# Geared servo axis for guided vehicles

**Who needs it**
- Builders of small guided vehicles, who order wheel and lift drives from our catalogue and want one unit that bolts on and runs.

**What it is**
- An AC servo motor with a planetary gearbox: 3 kW, 28:1, fed by the vehicle's 48 V DC servo drive. The parking brake is on the vehicle.

**What it must do**
- Give 241 N·m at 107 rpm, 482 N·m in everyday starts and stops, and 722 N·m for one second in an emergency stop.
- Carry 2,100 N across the shaft, 10 mm in front of the mounting face, and 1,050 N along it, either way.
- Turn back and forth with no more than 15 arcmin of backlash.
- Run 10,000 hours at rated torque without new grease.

**What it must fit**
- Vehicle: spigot 110 h7, 4 mm high; four M8 screws on a 130 mm circle; shaft 25 h7 × 50 with key 8 × 7 × 40 and an M10 thread in its tip.
- Any standard 130-frame motor must fit the gearbox: spigot 110, four M8 on 145, plain shaft 24 × 55.
- Drive: three phases; 5 V incremental feedback with 2,500 lines, index and commutation signals; a winding thermistor.

**Limits**
- 500 mm long with the shaft; body within 145 mm square, with cable fittings up to 25 mm proud on one side.
- 25 kg, so that one fitter can lift it.
- Motor to IP65. The gearbox keeps its grease in any position.
- Stop-and-go duty without a fan, with the housing under 90 °C.

**Making it**
- 2,000 a year.
- We machine and assemble motors and gear drives. We cannot grind gear flanks or nitride.

## Design

## From the wheel back to the motor

At 3,000 rpm, 3 kW is 9.55 N·m. With 90% efficiency, 9.55 × 28 × 0.9 = 241 N·m at 107 rpm. The emergency stop needs three times that, so 28.65 N·m from the motor. The 110 spigot and 130 bolt circle are the usual face of a 120 mm gearbox, which sets its diameter.

| Choice | Taken | Alternative | Why it loses |
|---|---|---|---|
| Reduction | two stages | one stage | the ring needs 27 times the sun's teeth: 18 × 27 = 486, or 437 mm at module 0.9 |
| Order of ratios | 7, then 4 | 4, then 7 | about 1,210 MPa on the last sun's teeth, against 960 |
| Rear output bearing | 6910, 12 wide | a second 6207, 17 wide | in the same length, centres 26 mm apart, not 28.5 |
| Motor joint | clamped hub | sun cut on the motor shaft | no standard motor would fit |
| Stator | chain of hinged teeth | closed stack | heavy strands must pass a 3 mm slot mouth, not 15 |

## 28:1 inside one ring

One ring of 108 teeth, module 0.9, serves both stages. Suns of 18 and 36 teeth give (1 + 108/18) × (1 + 108/36) = 28. The ring is 120 across and keeps 3.1 mm between its tooth roots and the body screws' holes.

The second sun carries 9.55 × 7 × 0.95 ≈ 64 N·m, or 64/(3 × 0.0162) = 1,320 N on each mesh. On a 20 mm face the nominal contact pressure is 475 × √(1,320/(20 × 32.4) × 2) ≈ 960 MPa, so suns and planets are case hardened. At the ring it is 475 × √(1,320/(20 × 32.4) × 2/3) ≈ 550 MPa. Steel toughened to 30 HRC bears about 750 MPa for long life, so the ring is broached from it, with no nitriding. Everyday starts bring 550 × √2 = 780 MPa, whose share of its life is still to be worked out.

We cannot grind flanks, so they stay as hobbed. To help the planets share the load, the first carrier has no bearing: it floats with the second sun pressed into it.

The teeth are thinned by 0.02 on suns and planets and 0.06 on the ring. With 0.02 of needle play, a planet's centre can move (0.04 + 0.08)/2 + 0.02 = 0.08 mm, so backlash is 0.08/32.4 + 0.08/(28.35 × 4) = 0.0032 rad, or 11 arcmin. Play of 0.02 in the suns' splines can add 0.0004 rad, which makes 12.

## A wheel on 28.5 mm of bearing spacing

The radial load puts 2,100 × 45.5/28.5 = 3,350 N on the front 6207 and 1,250 N on the 6910, so the rear one can be narrow. A push inward passes from a snap ring through the 6207 to a circlip. A pull outward passes through the 6910 and a spacer to the same circlip.

The load also tilts the carrier. The 0.08 mm of play at the ring's teeth gives the planets 0.08/(2 × tan 20°) = 0.11 mm of radial room. The estimated shift is 0.05 mm, still to be tested.

Shaft and carrier are one forging, so no joint between them carries 722 N·m. The key then sees 722/0.0125 = 57.8 kN on 32 × 2.7 mm, or 670 MPa. The estimate for the shaft's end is 690 MPa, to be tested. Both parts are toughened 42CrMo4, which yields near 900 MPa at 34 HRC.

At that peak, all 722 N·m crosses from ring to housing, the motor's own reaction included. Eight M5 screws at 7 kN hold 8 × 7,000 × 0.1 × 0.0555 = 311 N·m by friction. Two 4 mm dowels take the rest, at about 155 MPa in the housing's steel and 3,700/12.6 = 295 MPa of shear in the pins. The model's soft ISO 2338 pins may yield at that, so hardened ISO 8734 ones must replace them.

## Taking any 130-frame motor

The first sun is 18 across and the motor shaft 24, so the sun sits in the nose of a hub bored for the shaft. A collar squeezes the slit hub without play. An M8 screw at 25 N·m pulls 15.6 kN, which grips with 2π × 15.6 kN × 0.1 × 12 mm ≈ 118 N·m, less what it takes to bend hub and collar. The need is 28.65. A sealing disc behind the sun keeps grease out of the clamp.

## 3 kW from 48 V

The rotor has eight poles in two rows, offset by 7.5°. A stack 72 long with a 74 bore needs a shear of 9.55/(2π × 0.037² × 0.072) = 15 kPa, modest for a motor without a fan, though its losses have yet to be worked out. The gap between magnet band and teeth is 0.8 mm.

An estimated 24 V between lines calls for 3,000/(√3 × 24) = 72 A. Hence 15 turns of parallel strands on each tooth, wound with the chain open. Rolled up, its yoke joints butt and bear the frame's 0.16 shrink fit. At 100 °C the aluminium has given back about 0.1 of it.

A magnet on the shaft's end is to face a sensor chip on a round board, with 3 mm between magnet and board.

## Pieces

| Pieces | Material | Process and what it asks |
|---|---|---|
| Output housing | C45 | turned and milled from square bar, blackened; steel keeps its bearings tight when hot |
| Motor adapter | 6061-T6 | turned and milled from square bar |
| Output shaft | 42CrMo4 | forged upright, machined, toughened, ground |
| First carrier, input hub, rotor shaft | 42CrMo4 | turned; the first two broached for the suns |
| Ring gear | 42CrMo4 | toughened tube, broached right through |
| Suns, planets | 16MnCr5 | hobbed, case hardened; planet bores ground as raceways; the suns' splines are their own teeth cut down |
| Planet pins | 100Cr6 | turned, hardened, ground as raceways |
| Carrier plates, bearing cap | C45 | laser cut, so flat |
| Spacers, clamp collar | C45 | turned |
| Front and rear shields, encoder cover | A380 | die cast with draft, turned at the fits |
| Frame | 6063-T6 | extruded, so one section throughout; bored |
| Balance rings | 6061-T6 | turned |
| End insulators | PA6-GF30 V0 | moulded |
| Magnet holder | brass C360 | turned |
| Encoder board | FR4 | etched, parts placed |

Ball bearings, needle cages, thrust washers, seals, glands, magnets and both core stacks are bought.

## Leads and glands

Three 7 mm phase leads leave through M12 glands 18 apart on the frame's top flat. A fourth gland takes the thermistor lead, and one on the cover takes the encoder cable. Inside, the phase leads keep 35 mm from the axis, because the 52 mm rear bearing must pass them with the rotor.

## Building and servicing

1. Wind the open chain, roll it up, weld and varnish it, and shrink the frame on.
2. Guide in the rotor with the front shield, close the rear shield, then fit magnet, board and cover.
3. Build both carriers. Fit circlip, spacer, rear bearing and shaft from behind, then inner spacer, front bearing and snap ring from the front.
4. Add ring, grease, first carrier and adapter.
5. Lower the motor into the hub, tighten its four screws, then the clamp through the access hole, and plug the hole.

To change a motor, undo the plug, the clamp and four screws. The gears stay closed.

## Check against the brief

- **Power, ratio, 241 N·m at 107 rpm:** ratio and speed met, 3,000/28 = 107. The torque is for stop-and-go duty only and isn't shown: it is reached just at the assumed 90%, so the gears' losses must be worked out and tested.
- **482 and 722 N·m:** to be tested, once root stress in the teeth and fatigue in the shaft's end are worked out. Even of class 12.9, at 29 kN, the vehicle's four M8 screws grip just 4 × 29 × 0.1 × 65 = 754 N·m, so that joint needs a full calculation too. The customer's wheel hub sees the key's pressure too, 450 MPa in everyday stops, so it must be of toughened steel.
- **Shaft loads:** to be tested for tilt. A wheel centred on the key tilts the carrier more, to an estimated 0.075 of the 0.11 mm.
- **Backlash 15 arcmin:** 11 to 12 by calculation; to be tested, since the flanks are as hobbed.
- **10,000 hours:** to be tested. The output planets' needle cages are estimated at 40,000 hours each, and the 6910, under 0.56 × 1,250 + 1.6 × 1,050 = 2,380 N, at (14,500/2,380)³ × 10⁶/(60 × 107) = 35,000; gear wear and grease are open.
- **Vehicle and motor faces:** met, with spigot 110 h7 × 4, four 8.5 holes on 130 and shaft 25 h7 × 50; behind, recess 110, four M8 on 145 and bore 24. The tip of a 55 mm motor shaft stops only 0.5 mm short of the hub's inner shoulder, so a longer shaft won't fit.
- **Drive connections:** met for the three leads, the thermistor and the encoder cable. The sensor chip isn't in the model yet: one with 2,500 lines, index and commutation signals has to be chosen and tested.
- **Length 500:** met, 450.
- **Body 145 square:** met, 130, with glands 16.5 proud.
- **25 kg:** met, 20.
- **IP65 and grease in any position:** to be tested. The motor has a lip seal, O-rings and glands; the gearbox relies on sealed bearings, sealant and a plug.
- **Under 90 °C:** to be tested up to 13% of the time at full power, missed above that. Full power loses 300 W in the gears, while its 0.064 m² sheds about 0.064 × 12 × 50 = 38 W to air at 40 °C. Continuous 3 kW is ruled out. The catalogue limits the gears' mean loss to those 38 W, or 38/300 = 13% of the time at full power. That leaves no margin, so a test on the vehicle's own plate, with the motor's heat added, must confirm it. Rounds that ask for more need a larger cooling surface, which the model doesn't have: its size and place are still to be worked out.
- **2,000 a year:** not costed; the machine hours must be added up as well.

One more trade-off: the output housing is of steel. In aluminium, a 0.03 press on the output bearings would be gone 0.03/(72 × 11.5 × 10⁻⁶) = 36 K above room temperature. At 90 °C their outer rings would be 72 × 11.5 × 10⁻⁶ × 70 − 0.03 = 0.028 mm loose, and perhaps creep. Steel grows with the rings, so a press of 0.02 holds them cold and hot. It adds 1.9 kg and passes less heat to the vehicle's plate. The play left in the bearings is to be tested hot. The input bearing stays in the aluminium adapter, where its 0.02 press is gone 0.02/(68 × 11.5 × 10⁻⁶) = 26 K above room temperature. Its load is light, since three planets balance the sun, but whether its outer ring creeps is to be tested too. If it does, it must be glued in.

design.py (build123d, millimetres) builds the pieces and their assembly, and ends with product, the parts list, where each made piece names the folder of its shop programs. Its other words: bodies: what moves as one, the first standing still; joins: how the copies of a body hold; joints: a tree, each at 0 in the pose drawn; couples: gears, screws, belts and cables; cables: drawn only; order: each copy with the way it comes from, and how far; show: about six seconds of the product at work; stands: false if it is held, hung or bolted down; mounted: what a wall, door or bench holds; planet: wheels on a carrier; part_of: the larger machine; yearly: how many are made in a year; spec: the ratings, loads, sizes and flows of such a product; drives: what moves each axis; tools: tool points with their payload. Part 1 of 3:

FILE: design.py
"""3 kW, 48 V servo motor of frame 130 with a two-stage planetary gearbox of frame 120, ratio 28.

A station is a distance behind the output mounting face. Each round piece is built along its own z,
which points to the rear; its +y is the top. A turned outline is a list of (diameter, z) or
(diameter, z, chamfer) from front to rear, one for the outside and one for the inside.
"""
from math import acos, cos, degrees, dist, pi, radians, sin, tan

from build123d import *


AXIS_HEIGHT = 65
PILOT_PLAY = 0.03  # off the diameter of the spigots that centre the gears and the mounting faces
SHIELD_PLAY = 0.08  # H8/f8 on the spigots that carry an O-ring
PRESS = 0.03  # the planet pins in their holes, and P9 in the keyway
SEAT = 0.01  # over size on the bearing journals (k5), under size on the output shaft's end (h7)
SLIP = 0.03  # off the diameters that are clamped or glued
END_PLAY = 0.1
PITCH = {3: 0.5, 4: 0.7, 5: 0.8, 6: 1, 8: 1.25, 10: 1.5, 12: 1.5}
CORE = {3: 2.5, 4: 3.3, 5: 4.2, 6: 5, 8: 6.8, 10: 8.5, 12: 10.5}
DRILL_POINT = 140
FROM_BASE = (Align.CENTER, Align.CENTER, Align.MIN)

# ---- Ball bearings to ISO 15: bore, outside, width, inner ring's shoulder
OUTPUT_BEARING = (35, 72, 17, 43.5)  # 6207-2RS C3
CARRIER_BEARING = (50, 72, 12, 56.5)  # 6910-2Z C3: narrow, so that it stands close to the planets and far from the other
INPUT_BEARING = (40, 68, 15, 49)  # 6008-2RS C3, since both its rings are pressed; its seals are drawn as shields
FRONT_BEARING = (30, 62, 16, 40)  # 6206-2Z
REAR_BEARING = (25, 52, 15, 33.6)  # 6205-2Z
OUTPUT_BORE = OUTPUT_BEARING[1] - 0.02  # N7: with the journals' k5 it takes up the C3 play, and the steel housing grows with the bearings
INPUT_BORE = INPUT_BEARING[1] - 0.02  # N7; the motor's bearings slide into H7
BEARING_SEAL_D, BEARING_SEAL_T, BEARING_SEAL_SUNK = 62.5, 1.5, 0.5

# ---- Gearing: one ring serves both stages, (1 + 108/18) x (1 + 108/36) = 28
MODULE, PRESSURE_ANGLE = 0.9, 20
THINNING, RING_THINNING = 0.02, 0.06  # 11 arcmin of backlash at the output; most is at the ring, where it leaves the loaded shaft 0.11 to tilt in
RING_TEETH = 108
INPUT_SUN_TEETH, INPUT_PLANET_TEETH = 18, 45
OUTPUT_SUN_TEETH, OUTPUT_PLANET_TEETH = 36, 36
INPUT_RATIO, OUTPUT_RATIO = 1 + RING_TEETH / INPUT_SUN_TEETH, 1 + RING_TEETH / OUTPUT_SUN_TEETH
INPUT_ORBIT = MODULE * (INPUT_SUN_TEETH + INPUT_PLANET_TEETH) / 2
OUTPUT_ORBIT = MODULE * (OUTPUT_SUN_TEETH + OUTPUT_PLANET_TEETH) / 2
PLANET_ANGLES = (0, 120, 240)
INPUT_FACE, OUTPUT_FACE = 12, 20
NEEDLE_CAGE = (16, 22)  # K16x22x12 and K16x22x20, with needles of 3: L10 is 120,000 and 40,000 hours at the rated load
PIN_D, PLANET_BORE = NEEDLE_CAGE[0] - 0.01, NEEDLE_CAGE[1] + 0.01  # g5 and G6: the needles run with 0.02 of play
PIN_HOLE, PIN_LEAD_IN = PIN_D - PRESS, 0.3
WASHER_T = 1
PLANET_WASHER, STAGE_WASHER, ADAPTER_WASHER = (16.1, 29), (35, 52), (60, 85)  # AS 1629, AS 3552, AS 6085

# ---- Output housing: pilot 110 h7 and four holes on 130, the usual face of frame 120
FLANGE_SQUARE, FLANGE_T, CORNER_D = 120, 15, 160
PILOT_D, PILOT_H = 110, 4
MOUNT_CIRCLE, MOUNT_HOLE = 130, 8.5
BODY_D, NECK_D, COLLAR_AT = 120, 115, 40
RING_AT, ADAPTER_AT, MOTOR_AT, END_AT = 49, 101.5, 168, 395
FLUTE_D, FLUTE_CIRCLE = 16, 132  # four flutes in the collar let the heads of M8 mounting screws up to 35 long into the neck
SPIGOT_D, SPIGOT_H, CARRIER_ROOM = 100, 2, 95
BODY_SCREW, BODY_SCREW_L, BODY_THREAD, BODY_DRILLED = 5, 90, 8.7, 10
BODY_CIRCLE, BODY_HOLE = 111, 5.3  # 3.5 modules of rim stay between these holes and the ring's roots
BODY_ANGLES = [7.5 + a for a in range(0, 360, 45)]  # clear of the flutes, the adapter's flats and the access hole
BODY_DOWEL, BODY_DOWEL_L, BODY_DOWEL_ANGLES = 4, 12, (30, 210)
OUTER_BEARING_AT, SPACER_L = -1.5, 14
HOUSING_CLIP_AT = OUTER_BEARING_AT + OUTPUT_BEARING[2]
INNER_BEARING_AT = HOUSING_CLIP_AT + SPACER_L
JOURNAL_AT, JOURNAL_END = INNER_BEARING_AT - 1, INNER_BEARING_AT + CARRIER_BEARING[2]
CLIP_T, CLIP_GROOVE_W, CLIP_GROOVE_DEPTH = 2.5, 2.65, 1.5  # DIN 472 for bores of 68 and 72

# ---- Output shaft: end 25 x 50 with key DIN 6885 A 8 x 7 x 40 and centre hole DIN 332 DS M10
SHAFT_D, SHAFT_TIP, SHOULDER_AT, SHOULDER_R = 25, -55, -5, 1
KEY_W, KEY_H, KEY_L, KEY_DEPTH, KEY_FROM_TIP = 8, 7, 40, 4, 5
KEY_AT, KEYWAY_W = SHAFT_TIP + KEY_FROM_TIP + KEY_L / 2, KEY_W - PRESS
TIP_THREAD, TIP_THREAD_L, TIP_CONE_D = 10, 22, 16.3
SNAP_GROOVE_D, SNAP_GROOVE_W, SNAP_D, SNAP_T = 33.9, 1.6, 39, 1.5
OUTPUT_ANGLE = 195

# ---- Carriers
CARRIER_D, CARRIER_AT, CARRIER_T, GATE_W = 92, JOURNAL_END + 1, 8, 37
OUTPUT_PLANET_AT = CARRIER_AT + CARRIER_T + WASHER_T + END_PLAY
PLATE_AT, PLATE_T = OUTPUT_PLANET_AT + OUTPUT_FACE + END_PLAY + WASHER_T, 5
POST_SCREW, POST_SCREW_L, POST_CIRCLE, POST_THREAD, POST_HOLE = 5, 16, 72, 13, 5.5
POST_HEAD_SUNK = 0.3  # the plates run on thrust washers
POST_SINK = 2.24 * POST_SCREW + 2 * POST_HEAD_SUNK
POST_ANGLES = [a + 60 + side * 13 for a in PLANET_ANGLES for side in (-1, 1)]
STAGE_WASHER_AT = PLATE_AT + PLATE_T + END_PLAY
FIRST_AT, FIRST_T, FIRST_D, FIRST_GATE_W = STAGE_WASHER_AT + WASHER_T + END_PLAY, 6, 83, 45
INPUT_PLANET_AT = FIRST_AT + FIRST_T + WASHER_T + END_PLAY
FIRST_PLATE_AT, FIRST_PLATE_BORE = INPUT_PLANET_AT + INPUT_FACE + END_PLAY + WASHER_T, 28
FIRST_L = FIRST_PLATE_AT - FIRST_AT
FIRST_POST_CIRCLE, FIRST_POST_ANGLES = 68, [a + 60 for a in PLANET_ANGLES]
FIRST_FLOAT = 0.5  # takes up the tolerances of all that lies between the output bearings and the adapter; at its end the planets are 0.9 off the spigot
ADAPTER_WASHER_AT = FIRST_PLATE_AT + PLATE_T + FIRST_FLOAT
OUTPUT_PIN_L, PIN_SEAT, PIN_VENT = 34, 7, 8  # pressed to the floor of its seat, which has a knock-out hole
INPUT_PIN_L = 25  # pressed down to the anvil, flush with the carrier's front
# The teeth of both suns run on, cut down, as a spline: its diameter, length and interference
OUTPUT_SUN_L, OUTPUT_SUN_SHANK = 27.5, (33, 5.5, 0.06)
INPUT_SUN_L, INPUT_SUN_SHANK = 14, (17, 10.5, 0.04)
SPLINE_BORE, HUB_SPLINE_BORE, SPLINE_PLAY = 31, 15, 0.02
OUTPUT_SUN_ANGLE = 180 / OUTPUT_SUN_TEETH + OUTPUT_RATIO * OUTPUT_ANGLE

# ---- Motor adapter: recess 110 G7 and four M8 on 145, the standard face of frame 130
ADAPTER_L, ADAPTER_SQUARE, CONE_AT = MOTOR_AT - ADAPTER_AT, 121, 128
RECESS_DEPTH, MOTOR_CIRCLE, MOTOR_SCREW, MOTOR_SCREW_L, MOTOR_THREAD = 10, 145, 8, 20, 16
DIAGONALS = (45, 135, 225, 315)
BODY_HEAD_AT, BODY_COUNTERBORE = 131.5, 9
INPUT_BEARING_AT, COLLAR_ROOM = 110, 74
ACCESS_AT, ACCESS_OFFSET, ACCESS_D, PLUG_D, PLUG_HEAD = 146, 19, 18, 20, 1.5
PLUG_BARB = 0.4  # on the diameter of its two ribs
PRY_W, PRY_DEPTH, PRY_REACH = 3, 2.5, 13  # a notch behind the plug lets a screwdriver under its head

# ---- Input hub and clamp collar
HUB_AT, HUB_END, HUB_CLAMP_D, HUB_SLIT, HUB_SLIT_L = 99.5, 158.5, 28, 1.5, 25.5
NOSE_D, NOSE_L, HUB_SPLINE_L = 24, 8, 11
DISC_D, DISC_T, DISC_SEAT, DISC_SPREAD = 20, 1.6, 2, 0.1  # a sealing disc to DIN 470 behind the spline keeps the grease from the clamp
KEEPER_GROOVE_D, KEEPER_D, KEEPER_GAP = 27.2, 31.4, 0.2  # snap ring SW 28, which keeps the slack collar under the access hole
HUB_GROOVE_D, HUB_GROOVE_W, HUB_CLIP_T = 37.5, 1.85, 1.75  # DIN 471 for a shaft of 40
CLAMP_D, CLAMP_W, CLAMP_SLIT, CLAMP_SCREW, CLAMP_SCREW_L = 62, 18, 2, 8, 25
CLAMP_OFFSET, CLAMP_SEAT, CLAMP_COUNTERBORE, CLAMP_CLEARANCE = 21, 9, 14, 8.5
RELIEF_D, RELIEF_CIRCLE, RELIEF_ANGLES = 7, 45, range(152, 249, 32)  # they balance the slit and the screw's seat

# ---- Motor housing
MOTOR_SQUARE, MOTOR_CORNER, MOTOR_FLANGE_T, MOTOR_PILOT_H, MOTOR_HOLE = 130, 10, 12, 6, 9
FRAME_AT, REAR_AT, COVER_AT = MOTOR_AT + MOTOR_FLANGE_T, 312, 342
FRAME_FLAT, FRAME_ROUND_D = 78, 129
GROOVE_PITCH, GROOVE_W, GROOVE_DEPTH, FIRST_GROOVE, LAST_GROOVE = 4.4, 2, 1.5, 6, 8
TIE_SCREW, TIE_SCREW_L, TIE_CIRCLE, TIE_HOLE, TIE_COUNTERBORE, TIE_SEAT = 6, 150, 134, 6.6, 11, 6.5
TIE_ANGLES = (30, 120, 210, 300)
FRAME_DOWEL, FRAME_DOWEL_L, FRAME_DOWEL_ANGLE = 3, 8, 240
FRAME_REAR_BORE, FRAME_RAW_BORE, SHIELD_SPIGOT_H = 120, 118, 6
CORD, CORD_GROOVE_W, CORD_GROOVE_DEPTH, CORD_FROM_FACE = 1.5, 2, 1.15, 2
CAST_STOCK, CAST_RADIUS, DRAFT, RIB_T = 0.5, 0.8, 1.5, 2.5
FOOT_T = 6  # the flange under the four motor screws
FRONT_BEARING_AT, LIP_SEAL = 169.5, (28, 40, 5)
CAP_AT, CAP_T, CAP_D, CAP_BORE = FRONT_BEARING_AT + FRONT_BEARING[2], 4, 76, 54
CAP_SCREW, CAP_SCREW_L, CAP_CIRCLE, CAP_CLEARANCE = 4, 25, 69, 4.5
CAP_GAP, CAP_SEAL = 0.2, (4.05, 7, 1)  # the cap bears on the bearing alone; a bonded seal shuts each screw hole
CAP_SEAT = CAP_AT + CAP_T - CAP_SCREW_L + CAP_SEAL[2] - MOTOR_AT
REAR_FLANGE_T, TIE_BOSS_H, CUP_D, CUP_WALL, END_WALL = 6, 13, 104, 3.5, 4
REAR_BEARING_AT = 321
WAVE_WASHER, WAVES, WAVE_FREE, WAVE_H, WAVE_PRELOAD = (42, 51, 0.5), 4, 3.2, 2, 0.3  # 140 N at its fitted height
COVER_BORE, COVER_D, COVER_FLANGE_D, COVER_FLANGE_T, COVER_WALL, COVER_SPIGOT_H = 74, 80, 100, 5, 3, 12
COVER_SCREW, COVER_SCREW_L, COVER_CIRCLE, COVER_THREAD = 4, 12, 90, 9
LABEL, LABEL_AT = (25, 38, 0.2), (2, 211)

# ---- Stator and rotor: 12 slots, 8 poles
STATOR_D, STATOR_BORE, STACK_AT, STACK_L = 122, 74, 193, 72
SHRINK, ROTOR_PRESS = 0.16, 0.05  # at 100 C the aluminium frame has outgrown the stator by 0.1
STACK_END = STACK_AT + STACK_L
SLOTS, TOOTH_W, SHOE_H, SLOT_MOUTH, SLOT_D, LINER_T = 12, 13, 3, 3, 110, 0.25
TOOTH_ANGLES = range(15, 360, 360 // SLOTS)
HINGE_D, HINGE_CIRCLE, SEAM_D = 1.2, 120, 2  # the yoke is cut behind each slot, up to a relief hole and a hinge 0.5 thick; rolled up, the cut faces butt and bear the shrink fit
COIL_FROM, COIL_TO, COIL_GAP, END_TURN = 41, 52.5, 0.45, 6.5
INSULATOR_T, INSULATOR_D, INSULATOR_WALL, INSULATOR_H = 2, 118, 1.6, 8.5
INSULATOR_TOOTH_W, FENCE_W, WALL_W, PEG_D, PEG_L, PEG_RADII = 13.6, 18, 26, 3, 3, (45, 56.5)
COIL_END = STACK_END + INSULATOR_T + END_TURN
ROTOR_D, ROTOR_SEAT, POLES, MAGNET_T, MAGNET_EDGE, MAGNET_ARC, SKEW, BAND_T = 72, 36, 8, 7, 2.5, 42, 7.5, 0.2
ROTOR_CORE_D = ROTOR_D - 2 * MAGNET_T
MAGNET_RIB_W, MAGNET_RIB_H = 1.4, 1
BALANCE_D, BALANCE_HUB_D, BALANCE_T, BALANCE_LIP = 70, 52, 4, 2
MOTOR_SHAFT_D, MOTOR_SHAFT_L = 24, 55

# ---- Encoder
STUB_D, STUB_END, HOLDER_D, HOLDER_BORE_L, HOLDER_L, TARGET_D, TARGET_T = 12, 344, 16, 6, 11, 8, 3
HOLDER_AT = STUB_END - HOLDER_BORE_L
BOARD_AT, BOARD_D, BOARD_T, BOARD_CIRCLE, BOARD_HOLE, BOARD_SCREW, BOARD_SCREW_L = 352, 66, 1.6, 57, 3.2, 3, 8
SOCKET, SOCKET_DROP = (16, 8.3, 9.6), 12  # JST PUD, 2 x 7 poles, below the sensor chip

# ---- Glands (M12 x 1.5) and leads
GLAND_THREAD, GLAND_THREAD_L, GLAND_FLATS, GLAND_H = 12, 6, 14, 16.5
GLAND_PITCH, GLAND_ROW_AT = 18, 280
FRAME_GLANDS = [(GLAND_PITCH, GLAND_ROW_AT), (0, GLAND_ROW_AT), (-GLAND_PITCH, GLAND_ROW_AT), (0, GLAND_ROW_AT + GLAND_PITCH)]
COVER_GLAND_AT, COVER_PAD, COVER_SPOT = 383, 40.5, 18
LEAD_D, SIGNAL_D, SENSOR_D, TAIL_D = 7, 6, 5, 2
CRIMP_FLATS, CRIMP_L, CRIMP_R, CRIMP_ANGLES = 9, 18, 46.5, (15, 285, 165)  # each is bonded flat on a coil's end
CRIMP_AT = COIL_END + CRIMP_FLATS / 2
THERMISTOR_D, THERMISTOR_L, THERMISTOR_R, THERMISTOR_ANGLE = 5, 8, 47, 225


def tip_d(teeth):
    return MODULE * (teeth + 2)


def gear_blank(teeth, face, shank):
    return [(tip_d(teeth), 0, 0.3), (tip_d(teeth), face), (shank[0] + shank[2], face), (shank[0] + shank[2], face + shank[1], 0.5)]


def plain(d, length, chamfer=0.3):
    return [(d, 0, chamfer), (d, length, chamfer)] if d else [(0, 0), (0, length)]


def shifted(points, origin):
    return [(p[0], p[1] - origin, *p[2:]) for p in points]


def groove(surface, floor, start, width):
    return [(surface, start), (floor, start), (floor, start + width), (surface, start + width)]


def point_h(d):
    return d / 2 / tan(radians(DRILL_POINT / 2))


# ---- Turned outlines
HOUSING = (
    [(PILOT_D - PILOT_PLAY, -PILOT_H, 0.6), (PILOT_D - PILOT_PLAY, 0), (CORNER_D, 0), (CORNER_D, FLANGE_T), (NECK_D, FLANGE_T),
     (NECK_D, COLLAR_AT - (BODY_D - NECK_D) / 2), (BODY_D, COLLAR_AT), (BODY_D, RING_AT, 0.3), (SPIGOT_D - PILOT_PLAY, RING_AT),
     (SPIGOT_D - PILOT_PLAY, RING_AT + SPIGOT_H, 0.4)],
    [(OUTPUT_BORE, -PILOT_H, 0.4), (OUTPUT_BORE, JOURNAL_END, 0.5), (CARRIER_ROOM, JOURNAL_END), (CARRIER_ROOM, RING_AT + SPIGOT_H, 0.3)])
HOUSING_GROOVE = groove(OUTPUT_BORE, OUTPUT_BEARING[1] + 2 * CLIP_GROOVE_DEPTH, HOUSING_CLIP_AT + CLIP_T - CLIP_GROOVE_W, CLIP_GROOVE_W)
TIP_DRILLED = SHAFT_TIP + TIP_THREAD_L + 8
OUTPUT_SHAFT = (
    [(SHAFT_D - SEAT, SHAFT_TIP, 0.8), (SHAFT_D - SEAT, SHOULDER_AT), (OUTPUT_BEARING[0] + SEAT, SHOULDER_AT, 0.5), (OUTPUT_BEARING[0] + SEAT, JOURNAL_AT),
     (CARRIER_BEARING[0] + SEAT, JOURNAL_AT, 0.8), (CARRIER_BEARING[0] + SEAT, JOURNAL_END), (CARRIER_BEARING[3], JOURNAL_END),
     (CARRIER_BEARING[3], CARRIER_AT), (CARRIER_D, CARRIER_AT, 0.5), (CARRIER_D, PLATE_AT, 0.3)],
    [(TIP_CONE_D, SHAFT_TIP), (TIP_THREAD, SHAFT_TIP + (TIP_CONE_D - TIP_THREAD) / 2 / tan(radians(30))), (TIP_THREAD, SHAFT_TIP + TIP_THREAD_L),
     (CORE[TIP_THREAD], SHAFT_TIP + TIP_THREAD_L), (CORE[TIP_THREAD], TIP_DRILLED), (0, TIP_DRILLED + point_h(CORE[TIP_THREAD])), (0, PLATE_AT)])
SNAP_GROOVE = groove(OUTPUT_BEARING[0] + SEAT, SNAP_GROOVE_D, OUTER_BEARING_AT - SNAP_GROOVE_W, SNAP_GROOVE_W)
INNER_SPACER = (plain(43, JOURNAL_AT - HOUSING_CLIP_AT), plain(OUTPUT_BEARING[0] + 0.2, JOURNAL_AT - HOUSING_CLIP_AT, 0.5))
OUTER_SPACER = (plain(OUTPUT_BEARING[1] - 0.2, SPACER_L - CLIP_T), plain(66, SPACER_L - CLIP_T))
RING_L, RING_BORE = ADAPTER_AT - RING_AT, MODULE * (RING_TEETH - 2)
RING = (plain(BODY_D, RING_L),
        [(SPIGOT_D, 0, 0.3), (SPIGOT_D, SPIGOT_H + 0.2), (RING_BORE, SPIGOT_H + 0.2), (RING_BORE, RING_L - SPIGOT_H - 0.2),
         (SPIGOT_D, RING_L - SPIGOT_H - 0.2), (SPIGOT_D, RING_L, 0.3)])
OUTPUT_PLANET = (plain(tip_d(OUTPUT_PLANET_TEETH), OUTPUT_FACE), plain(PLANET_BORE, OUTPUT_FACE))
INPUT_PLANET = (plain(tip_d(INPUT_PLANET_TEETH), INPUT_FACE), plain(PLANET_BORE, INPUT_FACE))
OUTPUT_PIN = (plain(PIN_D, OUTPUT_PIN_L, 0.6), plain(0, OUTPUT_PIN_L))
INPUT_PIN = (plain(PIN_D, INPUT_PIN_L, 0.6), plain(0, INPUT_PIN_L))
OUTPUT_SUN = (gear_blank(OUTPUT_SUN_TEETH, OUTPUT_SUN_L, OUTPUT_SUN_SHANK), plain(0, OUTPUT_SUN_L + OUTPUT_SUN_SHANK[1]))
INPUT_SUN = (gear_blank(INPUT_SUN_TEETH, INPUT_SUN_L, INPUT_SUN_SHANK), plain(0, INPUT_SUN_L + INPUT_SUN_SHANK[1]))
FIRST_CARRIER = (plain(FIRST_D, FIRST_L, 0.5), plain(SPLINE_BORE, FIRST_L, 0.5))
INPUT_CLIP_AT = INPUT_BEARING_AT + INPUT_BEARING[2]
ADAPTER = (
    shifted([(SPIGOT_D - PILOT_PLAY, ADAPTER_AT - SPIGOT_H, 0.4), (SPIGOT_D - PILOT_PLAY, ADAPTER_AT), (BODY_D, ADAPTER_AT, 0.3), (BODY_D, CONE_AT),
             (CORNER_D, CONE_AT + (CORNER_D - BODY_D) / 2), (CORNER_D, MOTOR_AT)], ADAPTER_AT),
    shifted([(ADAPTER_WASHER[1] + 1, ADAPTER_AT - SPIGOT_H, 0.3), (ADAPTER_WASHER[1] + 1, ADAPTER_WASHER_AT + WASHER_T), (ADAPTER_WASHER[0], ADAPTER_WASHER_AT + WASHER_T),
             (ADAPTER_WASHER[0], INPUT_BEARING_AT), (INPUT_BORE, INPUT_BEARING_AT), (INPUT_BORE, INPUT_CLIP_AT + 7, 1), (COLLAR_ROOM, INPUT_CLIP_AT + 7),
             (COLLAR_ROOM, MOTOR_AT - RECESS_DEPTH, 0.5), (PILOT_D, MOTOR_AT - RECESS_DEPTH), (PILOT_D, MOTOR_AT, 0.8)], ADAPTER_AT))
ADAPTER_GROOVE = groove(INPUT_BORE, INPUT_BEARING[1] + 2 * CLIP_GROOVE_DEPTH, INPUT_CLIP_AT - ADAPTER_AT, CLIP_GROOVE_W)
CLAMP_AT = ACCESS_AT - CLAMP_W / 2
DISC_AT = HUB_AT + HUB_SPLINE_L
HUB = (
    shifted([(NOSE_D, HUB_AT, 0.5), (NOSE_D, HUB_AT + NOSE_L), (47, HUB_AT + NOSE_L, 0.5), (47, INPUT_BEARING_AT), (INPUT_BEARING[0] + SEAT, INPUT_BEARING_AT),
             (INPUT_BEARING[0] + SEAT, INPUT_CLIP_AT + 5.5, 0.8), (31, INPUT_CLIP_AT + 5.5), (31, CLAMP_AT), (HUB_CLAMP_D - SLIP, CLAMP_AT), (HUB_CLAMP_D - SLIP, HUB_END, 0.4)], HUB_AT),
    shifted([(HUB_SPLINE_BORE, HUB_AT, 0.5), (HUB_SPLINE_BORE, DISC_AT), (DISC_D, DISC_AT), (DISC_D, DISC_AT + DISC_SEAT, 0.3),
             (MOTOR_SHAFT_D, DISC_AT + DISC_SEAT), (MOTOR_SHAFT_D, HUB_END, 0.6)], HUB_AT))
HUB_GROOVE = groove(INPUT_BEARING[0] + SEAT, HUB_GROOVE_D, INPUT_CLIP_AT - HUB_AT, HUB_GROOVE_W)
KEEPER_AT = CLAMP_AT + CLAMP_W + KEEPER_GAP
KEEPER_GROOVE = groove(HUB_CLAMP_D - SLIP, KEEPER_GROOVE_D, KEEPER_AT - HUB_AT, SNAP_GROOVE_W)
CLAMP = (plain(CLAMP_D, CLAMP_W, 0.5), plain(HUB_CLAMP_D, CLAMP_W, 0.5))
ROTOR_SHAFT = (
    shifted([(MOTOR_SHAFT_D - SLIP, MOTOR_AT - MOTOR_SHAFT_L, 1), (MOTOR_SHAFT_D - SLIP, MOTOR_AT - 8), (LIP_SEAL[0], MOTOR_AT - 8, 1), (LIP_SEAL[0], FRONT_BEARING_AT - 1.5),
             (FRONT_BEARING[0] + SEAT, FRONT_BEARING_AT + 0.5), (FRONT_BEARING[0] + SEAT, CAP_AT), (39, CAP_AT), (39, STACK_AT - BALANCE_T),
             (ROTOR_SEAT + ROTOR_PRESS, STACK_AT - BALANCE_T), (ROTOR_SEAT + ROTOR_PRESS, STACK_END + BALANCE_T + 1, 0.8), (32, STACK_END + BALANCE_T + 1), (32, REAR_BEARING_AT, 0.3),
             (REAR_BEARING[0] + SEAT, REAR_BEARING_AT), (REAR_BEARING[0] + SEAT, REAR_BEARING_AT + REAR_BEARING[2] + 0.5, 0.5),
             (STUB_D - SLIP, REAR_BEARING_AT + REAR_BEARING[2] + 0.5), (STUB_D - SLIP, STUB_END, 0.6)], MOTOR_AT),
    [(0, -MOTOR_SHAFT_L), (0, STUB_END - MOTOR_AT)])
BALANCE_RING = ([(BALANCE_D, 0, 0.3), (BALANCE_D, BALANCE_LIP, 0.3), (BALANCE_HUB_D, BALANCE_LIP), (BALANCE_HUB_D, BALANCE_T, 0.3)], plain(ROTOR_SEAT, BALANCE_T, 0.5))
HOLDER = (plain(HOLDER_D, HOLDER_L),
          [(STUB_D, 0, 0.3), (STUB_D, HOLDER_BORE_L), (5, HOLDER_BORE_L), (5, HOLDER_L - TARGET_T), (TARGET_D + 0.05, HOLDER_L - TARGET_T), (TARGET_D + 0.05, HOLDER_L, 0.3)])
FRAME_L = REAR_AT - FRAME_AT
FRAME_BORE = [(FRAME_ROUND_D, 0), (STATOR_D, 0, 0.8), (STATOR_D, STACK_END - FRAME_AT), (FRAME_REAR_BORE, STACK_END - FRAME_AT), (FRAME_REAR_BORE, FRAME_L, 0.8), (FRAME_ROUND_D, FRAME_L)]

# ---- What the lathe cuts on the die castings: each run starts at the end that the tool comes from
FRONT_SEAT_AT = FRONT_BEARING_AT - MOTOR_AT
FRONT_SHIELD_CUTS = {
    "pilot": [(PILOT_D - 12, -MOTOR_PILOT_H), (PILOT_D - PILOT_PLAY, -MOTOR_PILOT_H, 0.6), (PILOT_D - PILOT_PLAY, 0), (180, 0)],
    "seal": [(54, -MOTOR_PILOT_H), (LIP_SEAL[1], -MOTOR_PILOT_H, 0.6), (LIP_SEAL[1], LIP_SEAL[2] - MOTOR_PILOT_H), (30, LIP_SEAL[2] - MOTOR_PILOT_H)],
    "spigot": [(STATOR_D - 10, MOTOR_FLANGE_T + SHIELD_SPIGOT_H), (STATOR_D - SHIELD_PLAY, MOTOR_FLANGE_T + SHIELD_SPIGOT_H, 0.6), (STATOR_D - SHIELD_PLAY, MOTOR_FLANGE_T), (180, MOTOR_FLANGE_T)],
    "bearing": [(80, CAP_AT - MOTOR_AT - CAP_GAP), (FRONT_BEARING[1], CAP_AT - MOTOR_AT - CAP_GAP, 0.5), (FRONT_BEARING[1], FRONT_SEAT_AT), (52, FRONT_SEAT_AT)]}
FRONT_SHIELD_GROOVE = groove(STATOR_D, STATOR_D - 2 * CORD_GROOVE_DEPTH, MOTOR_FLANGE_T + CORD_FROM_FACE, CORD_GROOVE_W)
CUP_L = COVER_AT - REAR_AT
REAR_SHIELD_CUTS = {
    "spigot": [(FRAME_REAR_BORE - 10, -SHIELD_SPIGOT_H), (FRAME_REAR_BORE - SHIELD_PLAY, -SHIELD_SPIGOT_H, 0.6), (FRAME_REAR_BORE - SHIELD_PLAY, 0), (156, 0)],
    "bearing": [(62, REAR_BEARING_AT - REAR_AT - 1), (REAR_BEARING[1], REAR_BEARING_AT - REAR_AT - 1, 0.8), (REAR_BEARING[1], CUP_L - END_WALL), (18, CUP_L - END_WALL)],
    "cover": [(BOARD_D - 2, CUP_L + COVER_SPIGOT_H), (COVER_BORE - SHIELD_PLAY, CUP_L + COVER_SPIGOT_H, 0.6), (COVER_BORE - SHIELD_PLAY, CUP_L), (CUP_D + 2, CUP_L)],
    "board": [(BOARD_D + 2, CUP_L + COVER_SPIGOT_H), (BOARD_D + 0.2, CUP_L + COVER_SPIGOT_H, 0.3), (BOARD_D + 0.2, BOARD_AT - REAR_AT), (46, BOARD_AT - REAR_AT)]}
REAR_SHIELD_GROOVE = groove(FRAME_REAR_BORE, FRAME_REAR_BORE - 2 * CORD_GROOVE_DEPTH, -CORD_FROM_FACE - CORD_GROOVE_W, CORD_GROOVE_W)
COVER_GROOVE = groove(COVER_BORE, COVER_BORE - 2 * CORD_GROOVE_DEPTH, CUP_L + CORD_FROM_FACE, CORD_GROOVE_W)
COVER_RIM = [(COVER_FLANGE_D - 4, 0), (COVER_FLANGE_D, 0, 0.3), (COVER_FLANGE_D, COVER_FLANGE_T + 0.5), (COVER_FLANGE_D + 3, COVER_FLANGE_T + 0.5)]
COVER_CUT = [(COVER_FLANGE_D + 2, 0), (COVER_BORE, 0, 0.8), (COVER_BORE, COVER_SPIGOT_H + 1), (COVER_BORE - 3, COVER_SPIGOT_H + 2.5)]


def chamfered(points):
    """The corners of an outline with its chamfers cut, as (diameter, z)."""
    corners = []
    for k, (d, z, *size) in enumerate(points):
        if not size:
            corners.append((d, z))
            continue
        for other in (points[k - 1], points[(k + 1) % len(points)]):
            share = size[0] / dist((d / 2, z), (other[0] / 2, other[1]))
            corners.append((d + (other[0] - d) * share, z + (other[1] - z) * share))
    return corners


def half_section(outside, inside=()):
    with BuildSketch(Plane.XZ) as sketch:
        with BuildLine():
            Polyline(*[(d / 2, z) for d, z in chamfered([*outside, *reversed(inside)])], close=True)
        make_face()
    return sketch.sketch


def waste(run, z):
    """The metal between a lathe cut and the plane z that the tool comes from."""
    return half_section([*run, (run[-1][0], z), (run[0][0], z)])


def polar(r, angle):
    return r * cos(radians(angle)), r * sin(radians(angle))


def circle_of(d, angles):
    return [polar(d / 2, a) for a in angles]


def holes_at(d, angles, z, into=1):
    """Mouths on a bolt circle in the plane z, with their own z to the rear (1) or the front (-1): tapped and dowel holes run along it, build123d's own holes against it."""
    return Locations(*[Plane(origin=(x, y, z), z_dir=(0, 0, into)) for x, y in circle_of(d, angles)])


def from_top(x, y, z):
    return Plane(origin=(x, y, z), x_dir=(1, 0, 0), z_dir=(0, -1, 0))


def drilled_depth(size, depth):
    return depth + 3.5 * PITCH[size]


def tapped_hole(size, depth, drilled=None):
    floor = drilled or drilled_depth(size, depth)
    with BuildPart() as hole:
        revolve(half_section([(0, 0), (size, 0), (size, depth), (CORE[size], depth), (CORE[size], floor), (0, floor + point_h(CORE[size]))]), Axis.Z)
    return hole.part


def dowel_hole(d, depth):
    with BuildPart() as hole:
        revolve(half_section([(0, 0), (d, 0), (d, depth), (d - 0.2, depth), (d - 0.2, depth + 0.6), (0, depth + 0.6 + point_h(d - 0.2))]), Axis.Z)
    return hole.part


def flank(teeth, radii, thicker):
    """(radius, half the tooth's angle) along an involute; below the base circle the flank is radial."""
    pitch, pressure = MODULE * teeth / 2, radians(PRESSURE_ANGLE)
    rolls = [acos(min(pitch * cos(pressure) / r, 1)) for r in radii]
    return [(r, degrees((pi * MODULE / 2 + thicker) / 2 / pitch + tan(pressure) - pressure - tan(a) + a)) for r, a in zip(radii, rolls)]


def toothed(teeth, internal=False, thicker=-THINNING):
    """A spur gear with a tooth on +x, or the toothed opening of a ring with a gap there. The roots of both are fully rounded."""
    pitch, step = MODULE * teeth / 2, 360 / teeth
    low, high, root = pitch - MODULE, pitch + MODULE, MODULE / 4
    start = max(low, pitch * cos(radians(PRESSURE_ANGLE)))
    side = flank(teeth, (start, (start + high) / 2, high), thicker)
    foot, crest = side[0][1], side[-1][1]
    with BuildLine() as tooth:
        for way in (-1, 1):
            ThreePointArc(*[polar(r, way * half) for r, half in side])
            if start > low:
                Line(polar(low, way * foot), polar(start, way * foot))
        ThreePointArc(polar(high, -crest), (high + root if internal else high, 0), polar(high, crest))
        ThreePointArc(polar(low, foot), polar(low if internal else low - root, step / 2), polar(low, step - foot))
    return Face(Wire([edge.rotate(Axis.Z, k * step) for k in range(teeth) for edge in tooth.edges()]))


def ring_opening():
    return toothed(RING_TEETH, internal=True, thicker=RING_THINNING)


def tooth_gaps(teeth):
    with BuildSketch() as sketch:
        Circle(tip_d(teeth) / 2 + 1)
        add(toothed(teeth), mode=Mode.SUBTRACT)
    return sketch.sketch


def spline_opening(teeth, shank, turn=0):
    """The hole for the cut-down teeth of a sun: it grips their tips and drives by their flanks."""
    with BuildSketch() as sketch:
        add(toothed(teeth, internal=True, thicker=SPLINE_PLAY - THINNING), rotation=turn)
        Circle(shank[0] / 2, mode=Mode.INTERSECT)
    return sketch.sketch


def gates(width, z):
    """The room that a carrier leaves for its three planets; what stays between them are its posts."""
    with BuildSketch(Plane.XY.offset(z)) as sketch:
        with PolarLocations(0, len(PLANET_ANGLES)):
            Rectangle(CARRIER_D, width, align=(Align.MIN, Align.CENTER))
    return sketch.sketch


def carrier_plate(outside, bore, orbit, post_circle, post_angles):
    with BuildPart() as piece:
        with BuildSketch():
            Circle(outside / 2)
            Circle(bore / 2, mode=Mode.SUBTRACT)
        extrude(amount=PLATE_T)
        with holes_at(2 * orbit, PLANET_ANGLES, 0, into=-1):
            CounterSinkHole(PIN_HOLE / 2, PIN_HOLE / 2 + PIN_LEAD_IN, counter_sink_angle=90)
        with holes_at(post_circle, post_angles, PLATE_T):
            CounterSinkHole(POST_HOLE / 2, POST_SINK / 2, counter_sink_angle=90)
    return piece.part


def turned(outline):
    with BuildPart() as piece:
        revolve(half_section(*outline), Axis.Z)
    return piece.part


def gear(blank, teeth, face):
    with BuildPart() as piece:
        revolve(half_section(*blank), Axis.Z)
        extrude(tooth_gaps(teeth), face, dir=(0, 0, 1), mode=Mode.SUBTRACT)
    return piece.part


# ---------------------------------------------------------------- gearbox


def make_output_housing():
    with BuildPart() as piece:
        revolve(half_section(*HOUSING), Axis.Z)
        revolve(half_section(HOUSING_GROOVE), Axis.Z, mode=Mode.SUBTRACT)
        with BuildSketch():
            Rectangle(CORNER_D + 10, CORNER_D + 10)
            Rectangle(FLANGE_SQUARE, FLANGE_SQUARE, mode=Mode.SUBTRACT)
        extrude(amount=FLANGE_T, mode=Mode.SUBTRACT)
        with holes_at(MOUNT_CIRCLE, DIAGONALS, 0, into=-1):
            CounterSinkHole(MOUNT_HOLE / 2, MOUNT_HOLE / 2 + 0.3, FLANGE_T, counter_sink_angle=90)
        with holes_at(BODY_CIRCLE, BODY_ANGLES, RING_AT, into=-1):
            add(tapped_hole(BODY_SCREW, BODY_THREAD, BODY_DRILLED), mode=Mode.SUBTRACT)
        with BuildSketch(Plane.XY.offset(RING_AT)):
            with Locations(*circle_of(FLUTE_CIRCLE, DIAGONALS)):
                Circle(FLUTE_D / 2)
        extrude(amount=FLANGE_T - RING_AT, mode=Mode.SUBTRACT)
        with holes_at(BODY_CIRCLE, BODY_DOWEL_ANGLES, RING_AT, into=-1):
            add(dowel_hole(BODY_DOWEL, BODY_DOWEL_L / 2 + 0.5), mode=Mode.SUBTRACT)
    return piece.part


def make_output_shaft():
    """The shaft and the carrier of the output stage are one forging; three posts stand between the planets."""
    with BuildPart() as piece:
        revolve(half_section(*OUTPUT_SHAFT), Axis.Z)
        fillet(piece.edges().filter_by(GeomType.CIRCLE).filter_by_position(Axis.Z, SHOULDER_AT - 0.1, SHOULDER_AT + 0.1).sort_by(SortBy.RADIUS)[0], SHOULDER_R)
        revolve(half_section(SNAP_GROOVE), Axis.Z, mode=Mode.SUBTRACT)
        extrude(gates(GATE_W, CARRIER_AT + CARRIER_T), PLATE_AT, dir=(0, 0, 1), mode=Mode.SUBTRACT)
        with holes_at(2 * OUTPUT_ORBIT, PLANET_ANGLES, CARRIER_AT + CARRIER_T):
            CounterSinkHole(PIN_HOLE / 2, PIN_HOLE / 2 + PIN_LEAD_IN, PIN_SEAT, counter_sink_angle=90)
            Hole(PIN_VENT / 2, CARRIER_T)
        with holes_at(POST_CIRCLE, POST_ANGLES, PLATE_AT, into=-1):
            add(tapped_hole(POST_SCREW, POST_THREAD), mode=Mode.SUBTRACT)
        with BuildSketch(Plane.YZ.offset(SHAFT_D / 2 - KEY_DEPTH)):
            with Locations((0, KEY_AT)):
                SlotOverall(KEY_L, KEYWAY_W, rotation=90)
        extrude(amount=KEY_H, mode=Mode.SUBTRACT)
    return piece.part


def make_carrier_plate():
    return carrier_plate(CARRIER_D, GATE_W, OUTPUT_ORBIT, POST_CIRCLE, POST_ANGLES)


def make_inner_spacer():
    return turned(INNER_SPACER)


def make_outer_spacer():
    return turned(OUTER_SPACER)


def make_ring_gear():
    with BuildPart() as piece:
        revolve(half_section(*RING), Axis.Z)
        extrude(ring_opening(), RING_L, dir=(0, 0, 1), mode=Mode.SUBTRACT)
        with holes_at(BODY_CIRCLE, BODY_ANGLES, RING_L):
            Hole(BODY_HOLE / 2)
        for z, into in ((0, 1), (RING_L, -1)):
            with holes_at(BODY_CIRCLE, BODY_DOWEL_ANGLES, z, into):
                add(dowel_hole(BODY_DOWEL, BODY_DOWEL_L / 2 + 0.5), mode=Mode.SUBTRACT)
    return piece.part


def make_output_planet():
    return gear(OUTPUT_PLANET, OUTPUT_PLANET_TEETH, OUTPUT_FACE)


def make_input_planet():
    return gear(INPUT_PLANET, INPUT_PLANET_TEETH, INPUT_FACE)


def make_output_sun():
    return gear(OUTPUT_SUN, OUTPUT_SUN_TEETH, OUTPUT_SUN_L + OUTPUT_SUN_SHANK[1])


def make_input_sun():
    return gear(INPUT_SUN, INPUT_SUN_TEETH, INPUT_SUN_L + INPUT_SUN_SHANK[1])


def make_output_pin():
    return turned(OUTPUT_PIN)


def make_input_pin():
    return turned(INPUT_PIN)


def make_first_carrier():
    """Its plate is screwed down on three posts, whose height sets the planets' end play."""
    with BuildPart() as piece:
        revolve(half_section(*FIRST_CARRIER), Axis.Z)
        extrude(gates(FIRST_GATE_W, FIRST_T), FIRST_L, dir=(0, 0, 1), mode=Mode.SUBTRACT)
        extrude(spline_opening(OUTPUT_SUN_TEETH, OUTPUT_SUN_SHANK, OUTPUT_SUN_ANGLE), FIRST_T, dir=(0, 0, 1), mode=Mode.SUBTRACT)
        with holes_at(2 * INPUT_ORBIT, PLANET_ANGLES, FIRST_T):
            CounterSinkHole(PIN_HOLE / 2, PIN_HOLE / 2 + PIN_LEAD_IN, FIRST_T, counter_sink_angle=90)
        with holes_at(FIRST_POST_CIRCLE, FIRST_POST_ANGLES, FIRST_L, into=-1):
            add(tapped_hole(POST_SCREW, POST_THREAD), mode=Mode.SUBTRACT)
    return piece.part


def make_first_carrier_plate():
    return carrier_plate(FIRST_D, FIRST_PLATE_BORE, INPUT_ORBIT, FIRST_POST_CIRCLE, FIRST_POST_ANGLES)


def make_motor_adapter():
    with BuildPart() as piece:
        revolve(half_section(*ADAPTER), Axis.Z)
        revolve(half_section(ADAPTER_GROOVE), Axis.Z, mode=Mode.SUBTRACT)
        with BuildSketch():
            Rectangle(CORNER_D + 10, CORNER_D + 10)
            Rectangle(ADAPTER_SQUARE, ADAPTER_SQUARE, mode=Mode.SUBTRACT)
        extrude(amount=ADAPTER_L, mode=Mode.SUBTRACT)
        with holes_at(BODY_CIRCLE, BODY_ANGLES, ADAPTER_L):
            CounterBoreHole(BODY_HOLE / 2, BODY_COUNTERBORE / 2, MOTOR_AT - BODY_HEAD_AT)
        with holes_at(BODY_CIRCLE, BODY_DOWEL_ANGLES, 0):
            add(dowel_hole(BODY_DOWEL, BODY_DOWEL_L / 2 + 0.5), mode=Mode.SUBTRACT)
        with holes_at(MOTOR_CIRCLE, DIAGONALS, ADAPTER_L, into=-1):
            add(tapped_hole(MOTOR_SCREW, MOTOR_THREAD), mode=Mode.SUBTRACT)
        with Locations(Plane(origin=(ACCESS_OFFSET, ADAPTER_SQUARE / 2, ACCESS_AT - ADAPTER_AT), z_dir=(0, 1, 0))):
            CounterBoreHole(ACCESS_D / 2, PLUG_D / 2, PLUG_HEAD, ADAPTER_SQUARE / 2 - 20)
        with BuildSketch(from_top(ACCESS_OFFSET, ADAPTER_SQUARE / 2, ACCESS_AT - ADAPTER_AT + PRY_REACH / 2)):
            SlotOverall(PRY_REACH, PRY_W, rotation=90)
        extrude(amount=PRY_DEPTH, mode=Mode.SUBTRACT)
    return piece.part


def make_input_hub():
    with BuildPart() as piece:
        revolve(half_section(*HUB), Axis.Z)
        for ring_groove in (HUB_GROOVE, KEEPER_GROOVE):
            revolve(half_section(ring_groove), Axis.Z, mode=Mode.SUBTRACT)
        with BuildSketch(Plane.XY.offset(HUB_END - HUB_AT)):
            Rectangle(CLAMP_D, HUB_SLIT)
        extrude(amount=-HUB_SLIT_L, mode=Mode.SUBTRACT)
        extrude(spline_opening(INPUT_SUN_TEETH, INPUT_SUN_SHANK), HUB_SPLINE_L, dir=(0, 0, 1), mode=Mode.SUBTRACT)
    return piece.part


def make_clamp_collar():
    with BuildPart() as piece:
        revolve(half_section(*CLAMP), Axis.Z)
        with BuildSketch():
            Rectangle(CLAMP_D, CLAMP_SLIT, align=(Align.MIN, Align.CENTER))
        extrude(amount=CLAMP_W, mode=Mode.SUBTRACT)
        with holes_at(RELIEF_CIRCLE, RELIEF_ANGLES, 0):
            Hole(RELIEF_D / 2)
        with BuildSketch(from_top(CLAMP_OFFSET + CLAMP_D / 2, CLAMP_SEAT, CLAMP_W / 2)):
            SlotCenterToCenter(CLAMP_D, CLAMP_COUNTERBORE)
        extrude(amount=-CLAMP_D, mode=Mode.SUBTRACT)
        for d, start, length in ((CLAMP_CLEARANCE, CLAMP_SEAT, CLAMP_SEAT), (CLAMP_SCREW, 0, CLAMP_D)):
            with BuildSketch(from_top(CLAMP_OFFSET, start, CLAMP_W / 2)):
                Circle(d / 2)
            extrude(amount=length, mode=Mode.SUBTRACT)
    return piece.part


# ---------------------------------------------------------------- motor


def frame_outline():
    """Four flats round a barrel; the notches between them leave a way for the motor screws and their key."""
    with BuildSketch() as sketch:
        Circle(FRAME_ROUND_D / 2)
        for turn in (0, 90):
            RectangleRounded(FRAME_FLAT, MOTOR_SQUARE, 1.5, rotation=turn)
        fillet([v for v in sketch.vertices() if abs(dist((v.X, v.Y), (0, 0)) - FRAME_ROUND_D / 2) < 0.01], 1.5)
    return sketch.sketch

def frame_section():
    with BuildSketch() as sketch:
        add(frame_outline())
        steps = range(-LAST_GROOVE, LAST_GROOVE + 1)
        for side in (-1, 1):
            with Locations(*[(k * GROOVE_PITCH, side * MOTOR_SQUARE / 2) for k in steps if abs(k) >= FIRST_GROOVE]):
                RectangleRounded(GROOVE_W, 2 * GROOVE_DEPTH, 0.5, mode=Mode.SUBTRACT)
            with Locations(*[(side * MOTOR_SQUARE / 2, k * GROOVE_PITCH) for k in steps]):  # the sides are ribbed right across
                RectangleRounded(2 * GROOVE_DEPTH, GROOVE_W, 0.5, mode=Mode.SUBTRACT)
        with Locations(*circle_of(TIE_CIRCLE, TIE_ANGLES)):
            Circle(TIE_HOLE / 2, mode=Mode.SUBTRACT)
        Circle(FRAME_RAW_BORE / 2, mode=Mode.SUBTRACT)
    return sketch.sketch


def make_frame():
    with BuildPart() as piece:
        extrude(frame_section(), FRAME_L, dir=(0, 0, 1))
        revolve(half_section([(0, 0), *chamfered(FRAME_BORE)[1:-1], (0, FRAME_L)]), Axis.Z, mode=Mode.SUBTRACT)
        for x, at in FRAME_GLANDS:
            with BuildSketch(from_top(x, MOTOR_SQUARE / 2, at - FRAME_AT)):
                Circle(GLAND_THREAD / 2)
            extrude(amount=MOTOR_SQUARE / 4, mode=Mode.SUBTRACT)
        for z, into in ((0, 1), (FRAME_L, -1)):
            with holes_at(TIE_CIRCLE, [FRAME_DOWEL_ANGLE], z, into):
                add(dowel_hole(FRAME_DOWEL, FRAME_DOWEL_L - 2.5), mode=Mode.SUBTRACT)
    return piece.part


def leaning(d, z0, z1, way):
    """A cast wall of diameter d at z0 that widens (1) or narrows (-1) by its draft on the way to z1."""
    return [(d, z0), (d + way * 2 * abs(z1 - z0) * tan(radians(DRAFT)), z1)]


def cast_section(front, rear):
    """The half section of a casting between its front and rear faces, with its corners rounded."""
    corners = [(d / 2, z) for d, z in [*front, *reversed(rear)]]
    roomy = [p for k, p in enumerate(corners) if p not in corners[len(front) - 1:len(front) + 1] and min(dist(p, corners[k - 1]), dist(p, corners[(k + 1) % len(corners)])) > 1.9]
    with BuildSketch(Plane.XZ) as sketch:
        with BuildLine():
            Polyline(*corners, close=True)
        make_face()
        fillet([v for v in sketch.vertices() if any(dist(p, (v.X, v.Y)) < 1e-3 for p in roomy)], CAST_RADIUS)
    return sketch.sketch


def flange_pockets():
    """The motor flange is cored out from behind, between its rim, its spigot and the bosses."""
    # with a narrow slot beside each tie screw and beside the dowel
    with BuildSketch() as sketch:
        RectangleRounded(MOTOR_SQUARE - 2 * RIB_T - 0.4, MOTOR_SQUARE - 2 * RIB_T - 0.4, MOTOR_CORNER - RIB_T)
        Circle(STATOR_D / 2 + 2, mode=Mode.SUBTRACT)
        with Locations(*circle_of(TIE_CIRCLE, TIE_ANGLES)):
            Circle(TIE_COUNTERBORE / 2 + 2.5, mode=Mode.SUBTRACT)
        with Locations(polar(TIE_CIRCLE / 2, FRAME_DOWEL_ANGLE)):
            Rectangle(5.6, 20, mode=Mode.SUBTRACT)
        add([face for face in sketch.faces() if face.area > 100], mode=Mode.REPLACE)
        fillet(sketch.vertices(), 1.5)
        with PolarLocations(0, len(TIE_ANGLES)):
            with Locations((21.7, -MOTOR_SQUARE / 2 + 4)):
                SlotOverall(10, 3.6)
        with Locations(polar(STATOR_D / 2 + 2.9, FRAME_DOWEL_ANGLE + 7.3)):
            SlotOverall(12.5, 4, rotation=-20)
    return sketch.sketch


def front_shield_casting():
    nose, face, back = -MOTOR_PILOT_H - CAST_STOCK, -CAST_STOCK, MOTOR_FLANGE_T + CAST_STOCK
    rim, hub, web, shelf = back + SHIELD_SPIGOT_H, CAP_AT - MOTOR_AT + CAST_STOCK, FRONT_SEAT_AT - 1, 3.5
    front = [(35, web), (35.1, LIP_SEAL[2] + nose), *leaning(LIP_SEAL[1] - 1.2, LIP_SEAL[2] + nose, nose, 1), *leaning(49, nose, CAP_SEAT, 1),
             *leaning(PILOT_D - 9, CAP_SEAT, nose, 1), *leaning(PILOT_D + 0.8, nose, face, 1), (STATOR_D + 4, face)]
    rear = [(54, web), (54.4, FRONT_SEAT_AT + CAST_STOCK), *leaning(FRONT_BEARING[1] - 1.5, FRONT_SEAT_AT + CAST_STOCK, hub, 1), *leaning(70, hub, web, 1), *leaning(PILOT_D - 8, web, shelf, 1),
            *leaning(STATOR_D - 6, shelf, rim, 1), *leaning(STATOR_D + 0.8, rim, back, 1), (STATOR_D + 4, back)]
    with BuildPart() as piece:
        with BuildSketch(Plane.XY.offset(back)):
            RectangleRounded(MOTOR_SQUARE, MOTOR_SQUARE, MOTOR_CORNER)
        extrude(amount=face - back, taper=1)
        Cylinder(STATOR_D / 2 + 1, 4 * back, mode=Mode.SUBTRACT)
        revolve(cast_section(front, rear), Axis.Z)
        for a in range(0, 360, 45):
            with BuildSketch(Plane.XY.offset(web - 1).rotated((0, 0, a))):
                with Locations(((FRONT_BEARING[1] + STATOR_D) / 4 + 0.5, 0)):
                    Rectangle(26, RIB_T + 0.5)
            extrude(amount=MOTOR_FLANGE_T - 1, taper=DRAFT)
        with holes_at(CAP_CIRCLE + 1, DIAGONALS, web - 1):
            Cone(3.8, 3.3, hub - web + 1, align=FROM_BASE)
        with BuildSketch(Plane.XY.offset(back)):
            add(flange_pockets())
        mirror(extrude(amount=back - FOOT_T, taper=3, mode=Mode.PRIVATE), Plane.XY.offset(back), mode=Mode.SUBTRACT)
        with holes_at(TIE_CIRCLE, TIE_ANGLES, face):
            Cone(TIE_COUNTERBORE / 2 - 0.3, TIE_COUNTERBORE / 2 - 0.7, TIE_SEAT, align=FROM_BASE, mode=Mode.SUBTRACT)
    return piece.part


def make_front_shield():
    with BuildPart() as piece:
        add(front_shield_casting())
        for name, z in (("pilot", -20), ("seal", -20), ("spigot", 30), ("bearing", 30)):
            revolve(waste(FRONT_SHIELD_CUTS[name], z), Axis.Z, mode=Mode.SUBTRACT)
        revolve(half_section(FRONT_SHIELD_GROOVE), Axis.Z, mode=Mode.SUBTRACT)
        with holes_at(MOTOR_CIRCLE, DIAGONALS, 0):
            Hole(MOTOR_HOLE / 2)
        with holes_at(TIE_CIRCLE, TIE_ANGLES, 0, into=-1):
            CounterBoreHole(TIE_HOLE / 2, TIE_COUNTERBORE / 2, TIE_SEAT)
        with holes_at(CAP_CIRCLE, DIAGONALS, 0):
            Hole(CAP_CLEARANCE / 2)
        with holes_at(TIE_CIRCLE, [FRAME_DOWEL_ANGLE], MOTOR_FLANGE_T, into=-1):
            add(dowel_hole(FRAME_DOWEL, 3.2), mode=Mode.SUBTRACT)
    return piece.part


def rear_shield_casting():
    rim, face, floor, back = -SHIELD_SPIGOT_H - CAST_STOCK, -CAST_STOCK, CUP_L - END_WALL - CAST_STOCK, CUP_L + CAST_STOCK
    hub, top = REAR_BEARING_AT - REAR_AT - 1 - CAST_STOCK, back + COVER_SPIGOT_H
    front = [(20, floor), *leaning(REAR_BEARING[1] - 1.5, floor, hub, 1), *leaning(59, hub, floor, 1), *leaning(CUP_D - 2 * CUP_WALL - 1.2, floor, 1.5, 1),
             *leaning(FRAME_REAR_BORE - 7, 1.5, rim, 1), *leaning(FRAME_REAR_BORE + 0.8, rim, face, 1), (FRAME_REAR_BORE + 4, face)]
    rear = [(20.5, back), *leaning(BOARD_D - 1.4, back, top, 1), *leaning(COVER_BORE + 0.8, top, back, 1), *leaning(CUP_D - 1.3, back, REAR_FLANGE_T, 1), (FRAME_REAR_BORE + 4, REAR_FLANGE_T)]
    with BuildPart() as piece:
        with BuildSketch(Plane.XY.offset(face)):
            add(frame_outline())
        extrude(amount=REAR_FLANGE_T - face, taper=1)
        Cylinder(FRAME_REAR_BORE / 2 + 1, 4 * REAR_FLANGE_T, mode=Mode.SUBTRACT)
        revolve(cast_section(front, rear), Axis.Z)
        with holes_at(TIE_CIRCLE, TIE_ANGLES, REAR_FLANGE_T - 1):
            Cone(5.6, 5.3, TIE_BOSS_H - REAR_FLANGE_T + 1, align=FROM_BASE)
        for a in DIAGONALS:
            with BuildSketch(Plane.XY.offset(floor + 1).rotated((0, 0, a))):
                with Locations(((REAR_BEARING[1] + CUP_D) / 4, 0)):
                    Rectangle(22, RIB_T + 0.7)
            extrude(amount=-15, taper=DRAFT)
            with BuildSketch(Plane.XY.offset(floor + 1).rotated((0, 0, a))):
                with Locations((COVER_CIRCLE / 2 + 0.4, 0)):
                    RectangleRounded(9, 7.6, 1.2)
            mirror(extrude(amount=11.5, taper=DRAFT, mode=Mode.PRIVATE), Plane.XY.offset(floor + 1))
            with BuildSketch(Plane.XY.offset(back - 1).rotated((0, 0, a))):
                with Locations((BOARD_CIRCLE / 2 + 2.2, 0)):
                    SlotOverall(11.4, 7)
            extrude(amount=BOARD_AT - COVER_AT + 1, taper=DRAFT)
        with holes_at(TIE_CIRCLE, TIE_ANGLES, TIE_BOSS_H, into=-1):
            Cone(CORE[TIE_SCREW] / 2 - 0.2, CORE[TIE_SCREW] / 2 - 0.7, TIE_BOSS_H - 2, align=FROM_BASE, mode=Mode.SUBTRACT)
    return piece.part


def make_rear_shield():
    with BuildPart() as piece:
        add(rear_shield_casting())
        for name, z in (("spigot", -20), ("bearing", -20), ("cover", 60), ("board", 60)):
            revolve(waste(REAR_SHIELD_CUTS[name], z), Axis.Z, mode=Mode.SUBTRACT)
        for ring_groove in (REAR_SHIELD_GROOVE, COVER_GROOVE):
            revolve(half_section(ring_groove), Axis.Z, mode=Mode.SUBTRACT)
        with holes_at(TIE_CIRCLE, TIE_ANGLES, 0):
            Hole(TIE_SCREW / 2)
        with holes_at(COVER_CIRCLE, DIAGONALS, CUP_L, into=-1):
            add(tapped_hole(COVER_SCREW, COVER_THREAD), mode=Mode.SUBTRACT)
        with holes_at(BOARD_CIRCLE, DIAGONALS, BOARD_AT - REAR_AT, into=-1):
            add(tapped_hole(BOARD_SCREW, BOARD_SCREW_L), mode=Mode.SUBTRACT)
        with holes_at(TIE_CIRCLE, [FRAME_DOWEL_ANGLE], 0):
            add(dowel_hole(FRAME_DOWEL, 3.2), mode=Mode.SUBTRACT)
    return piece.part
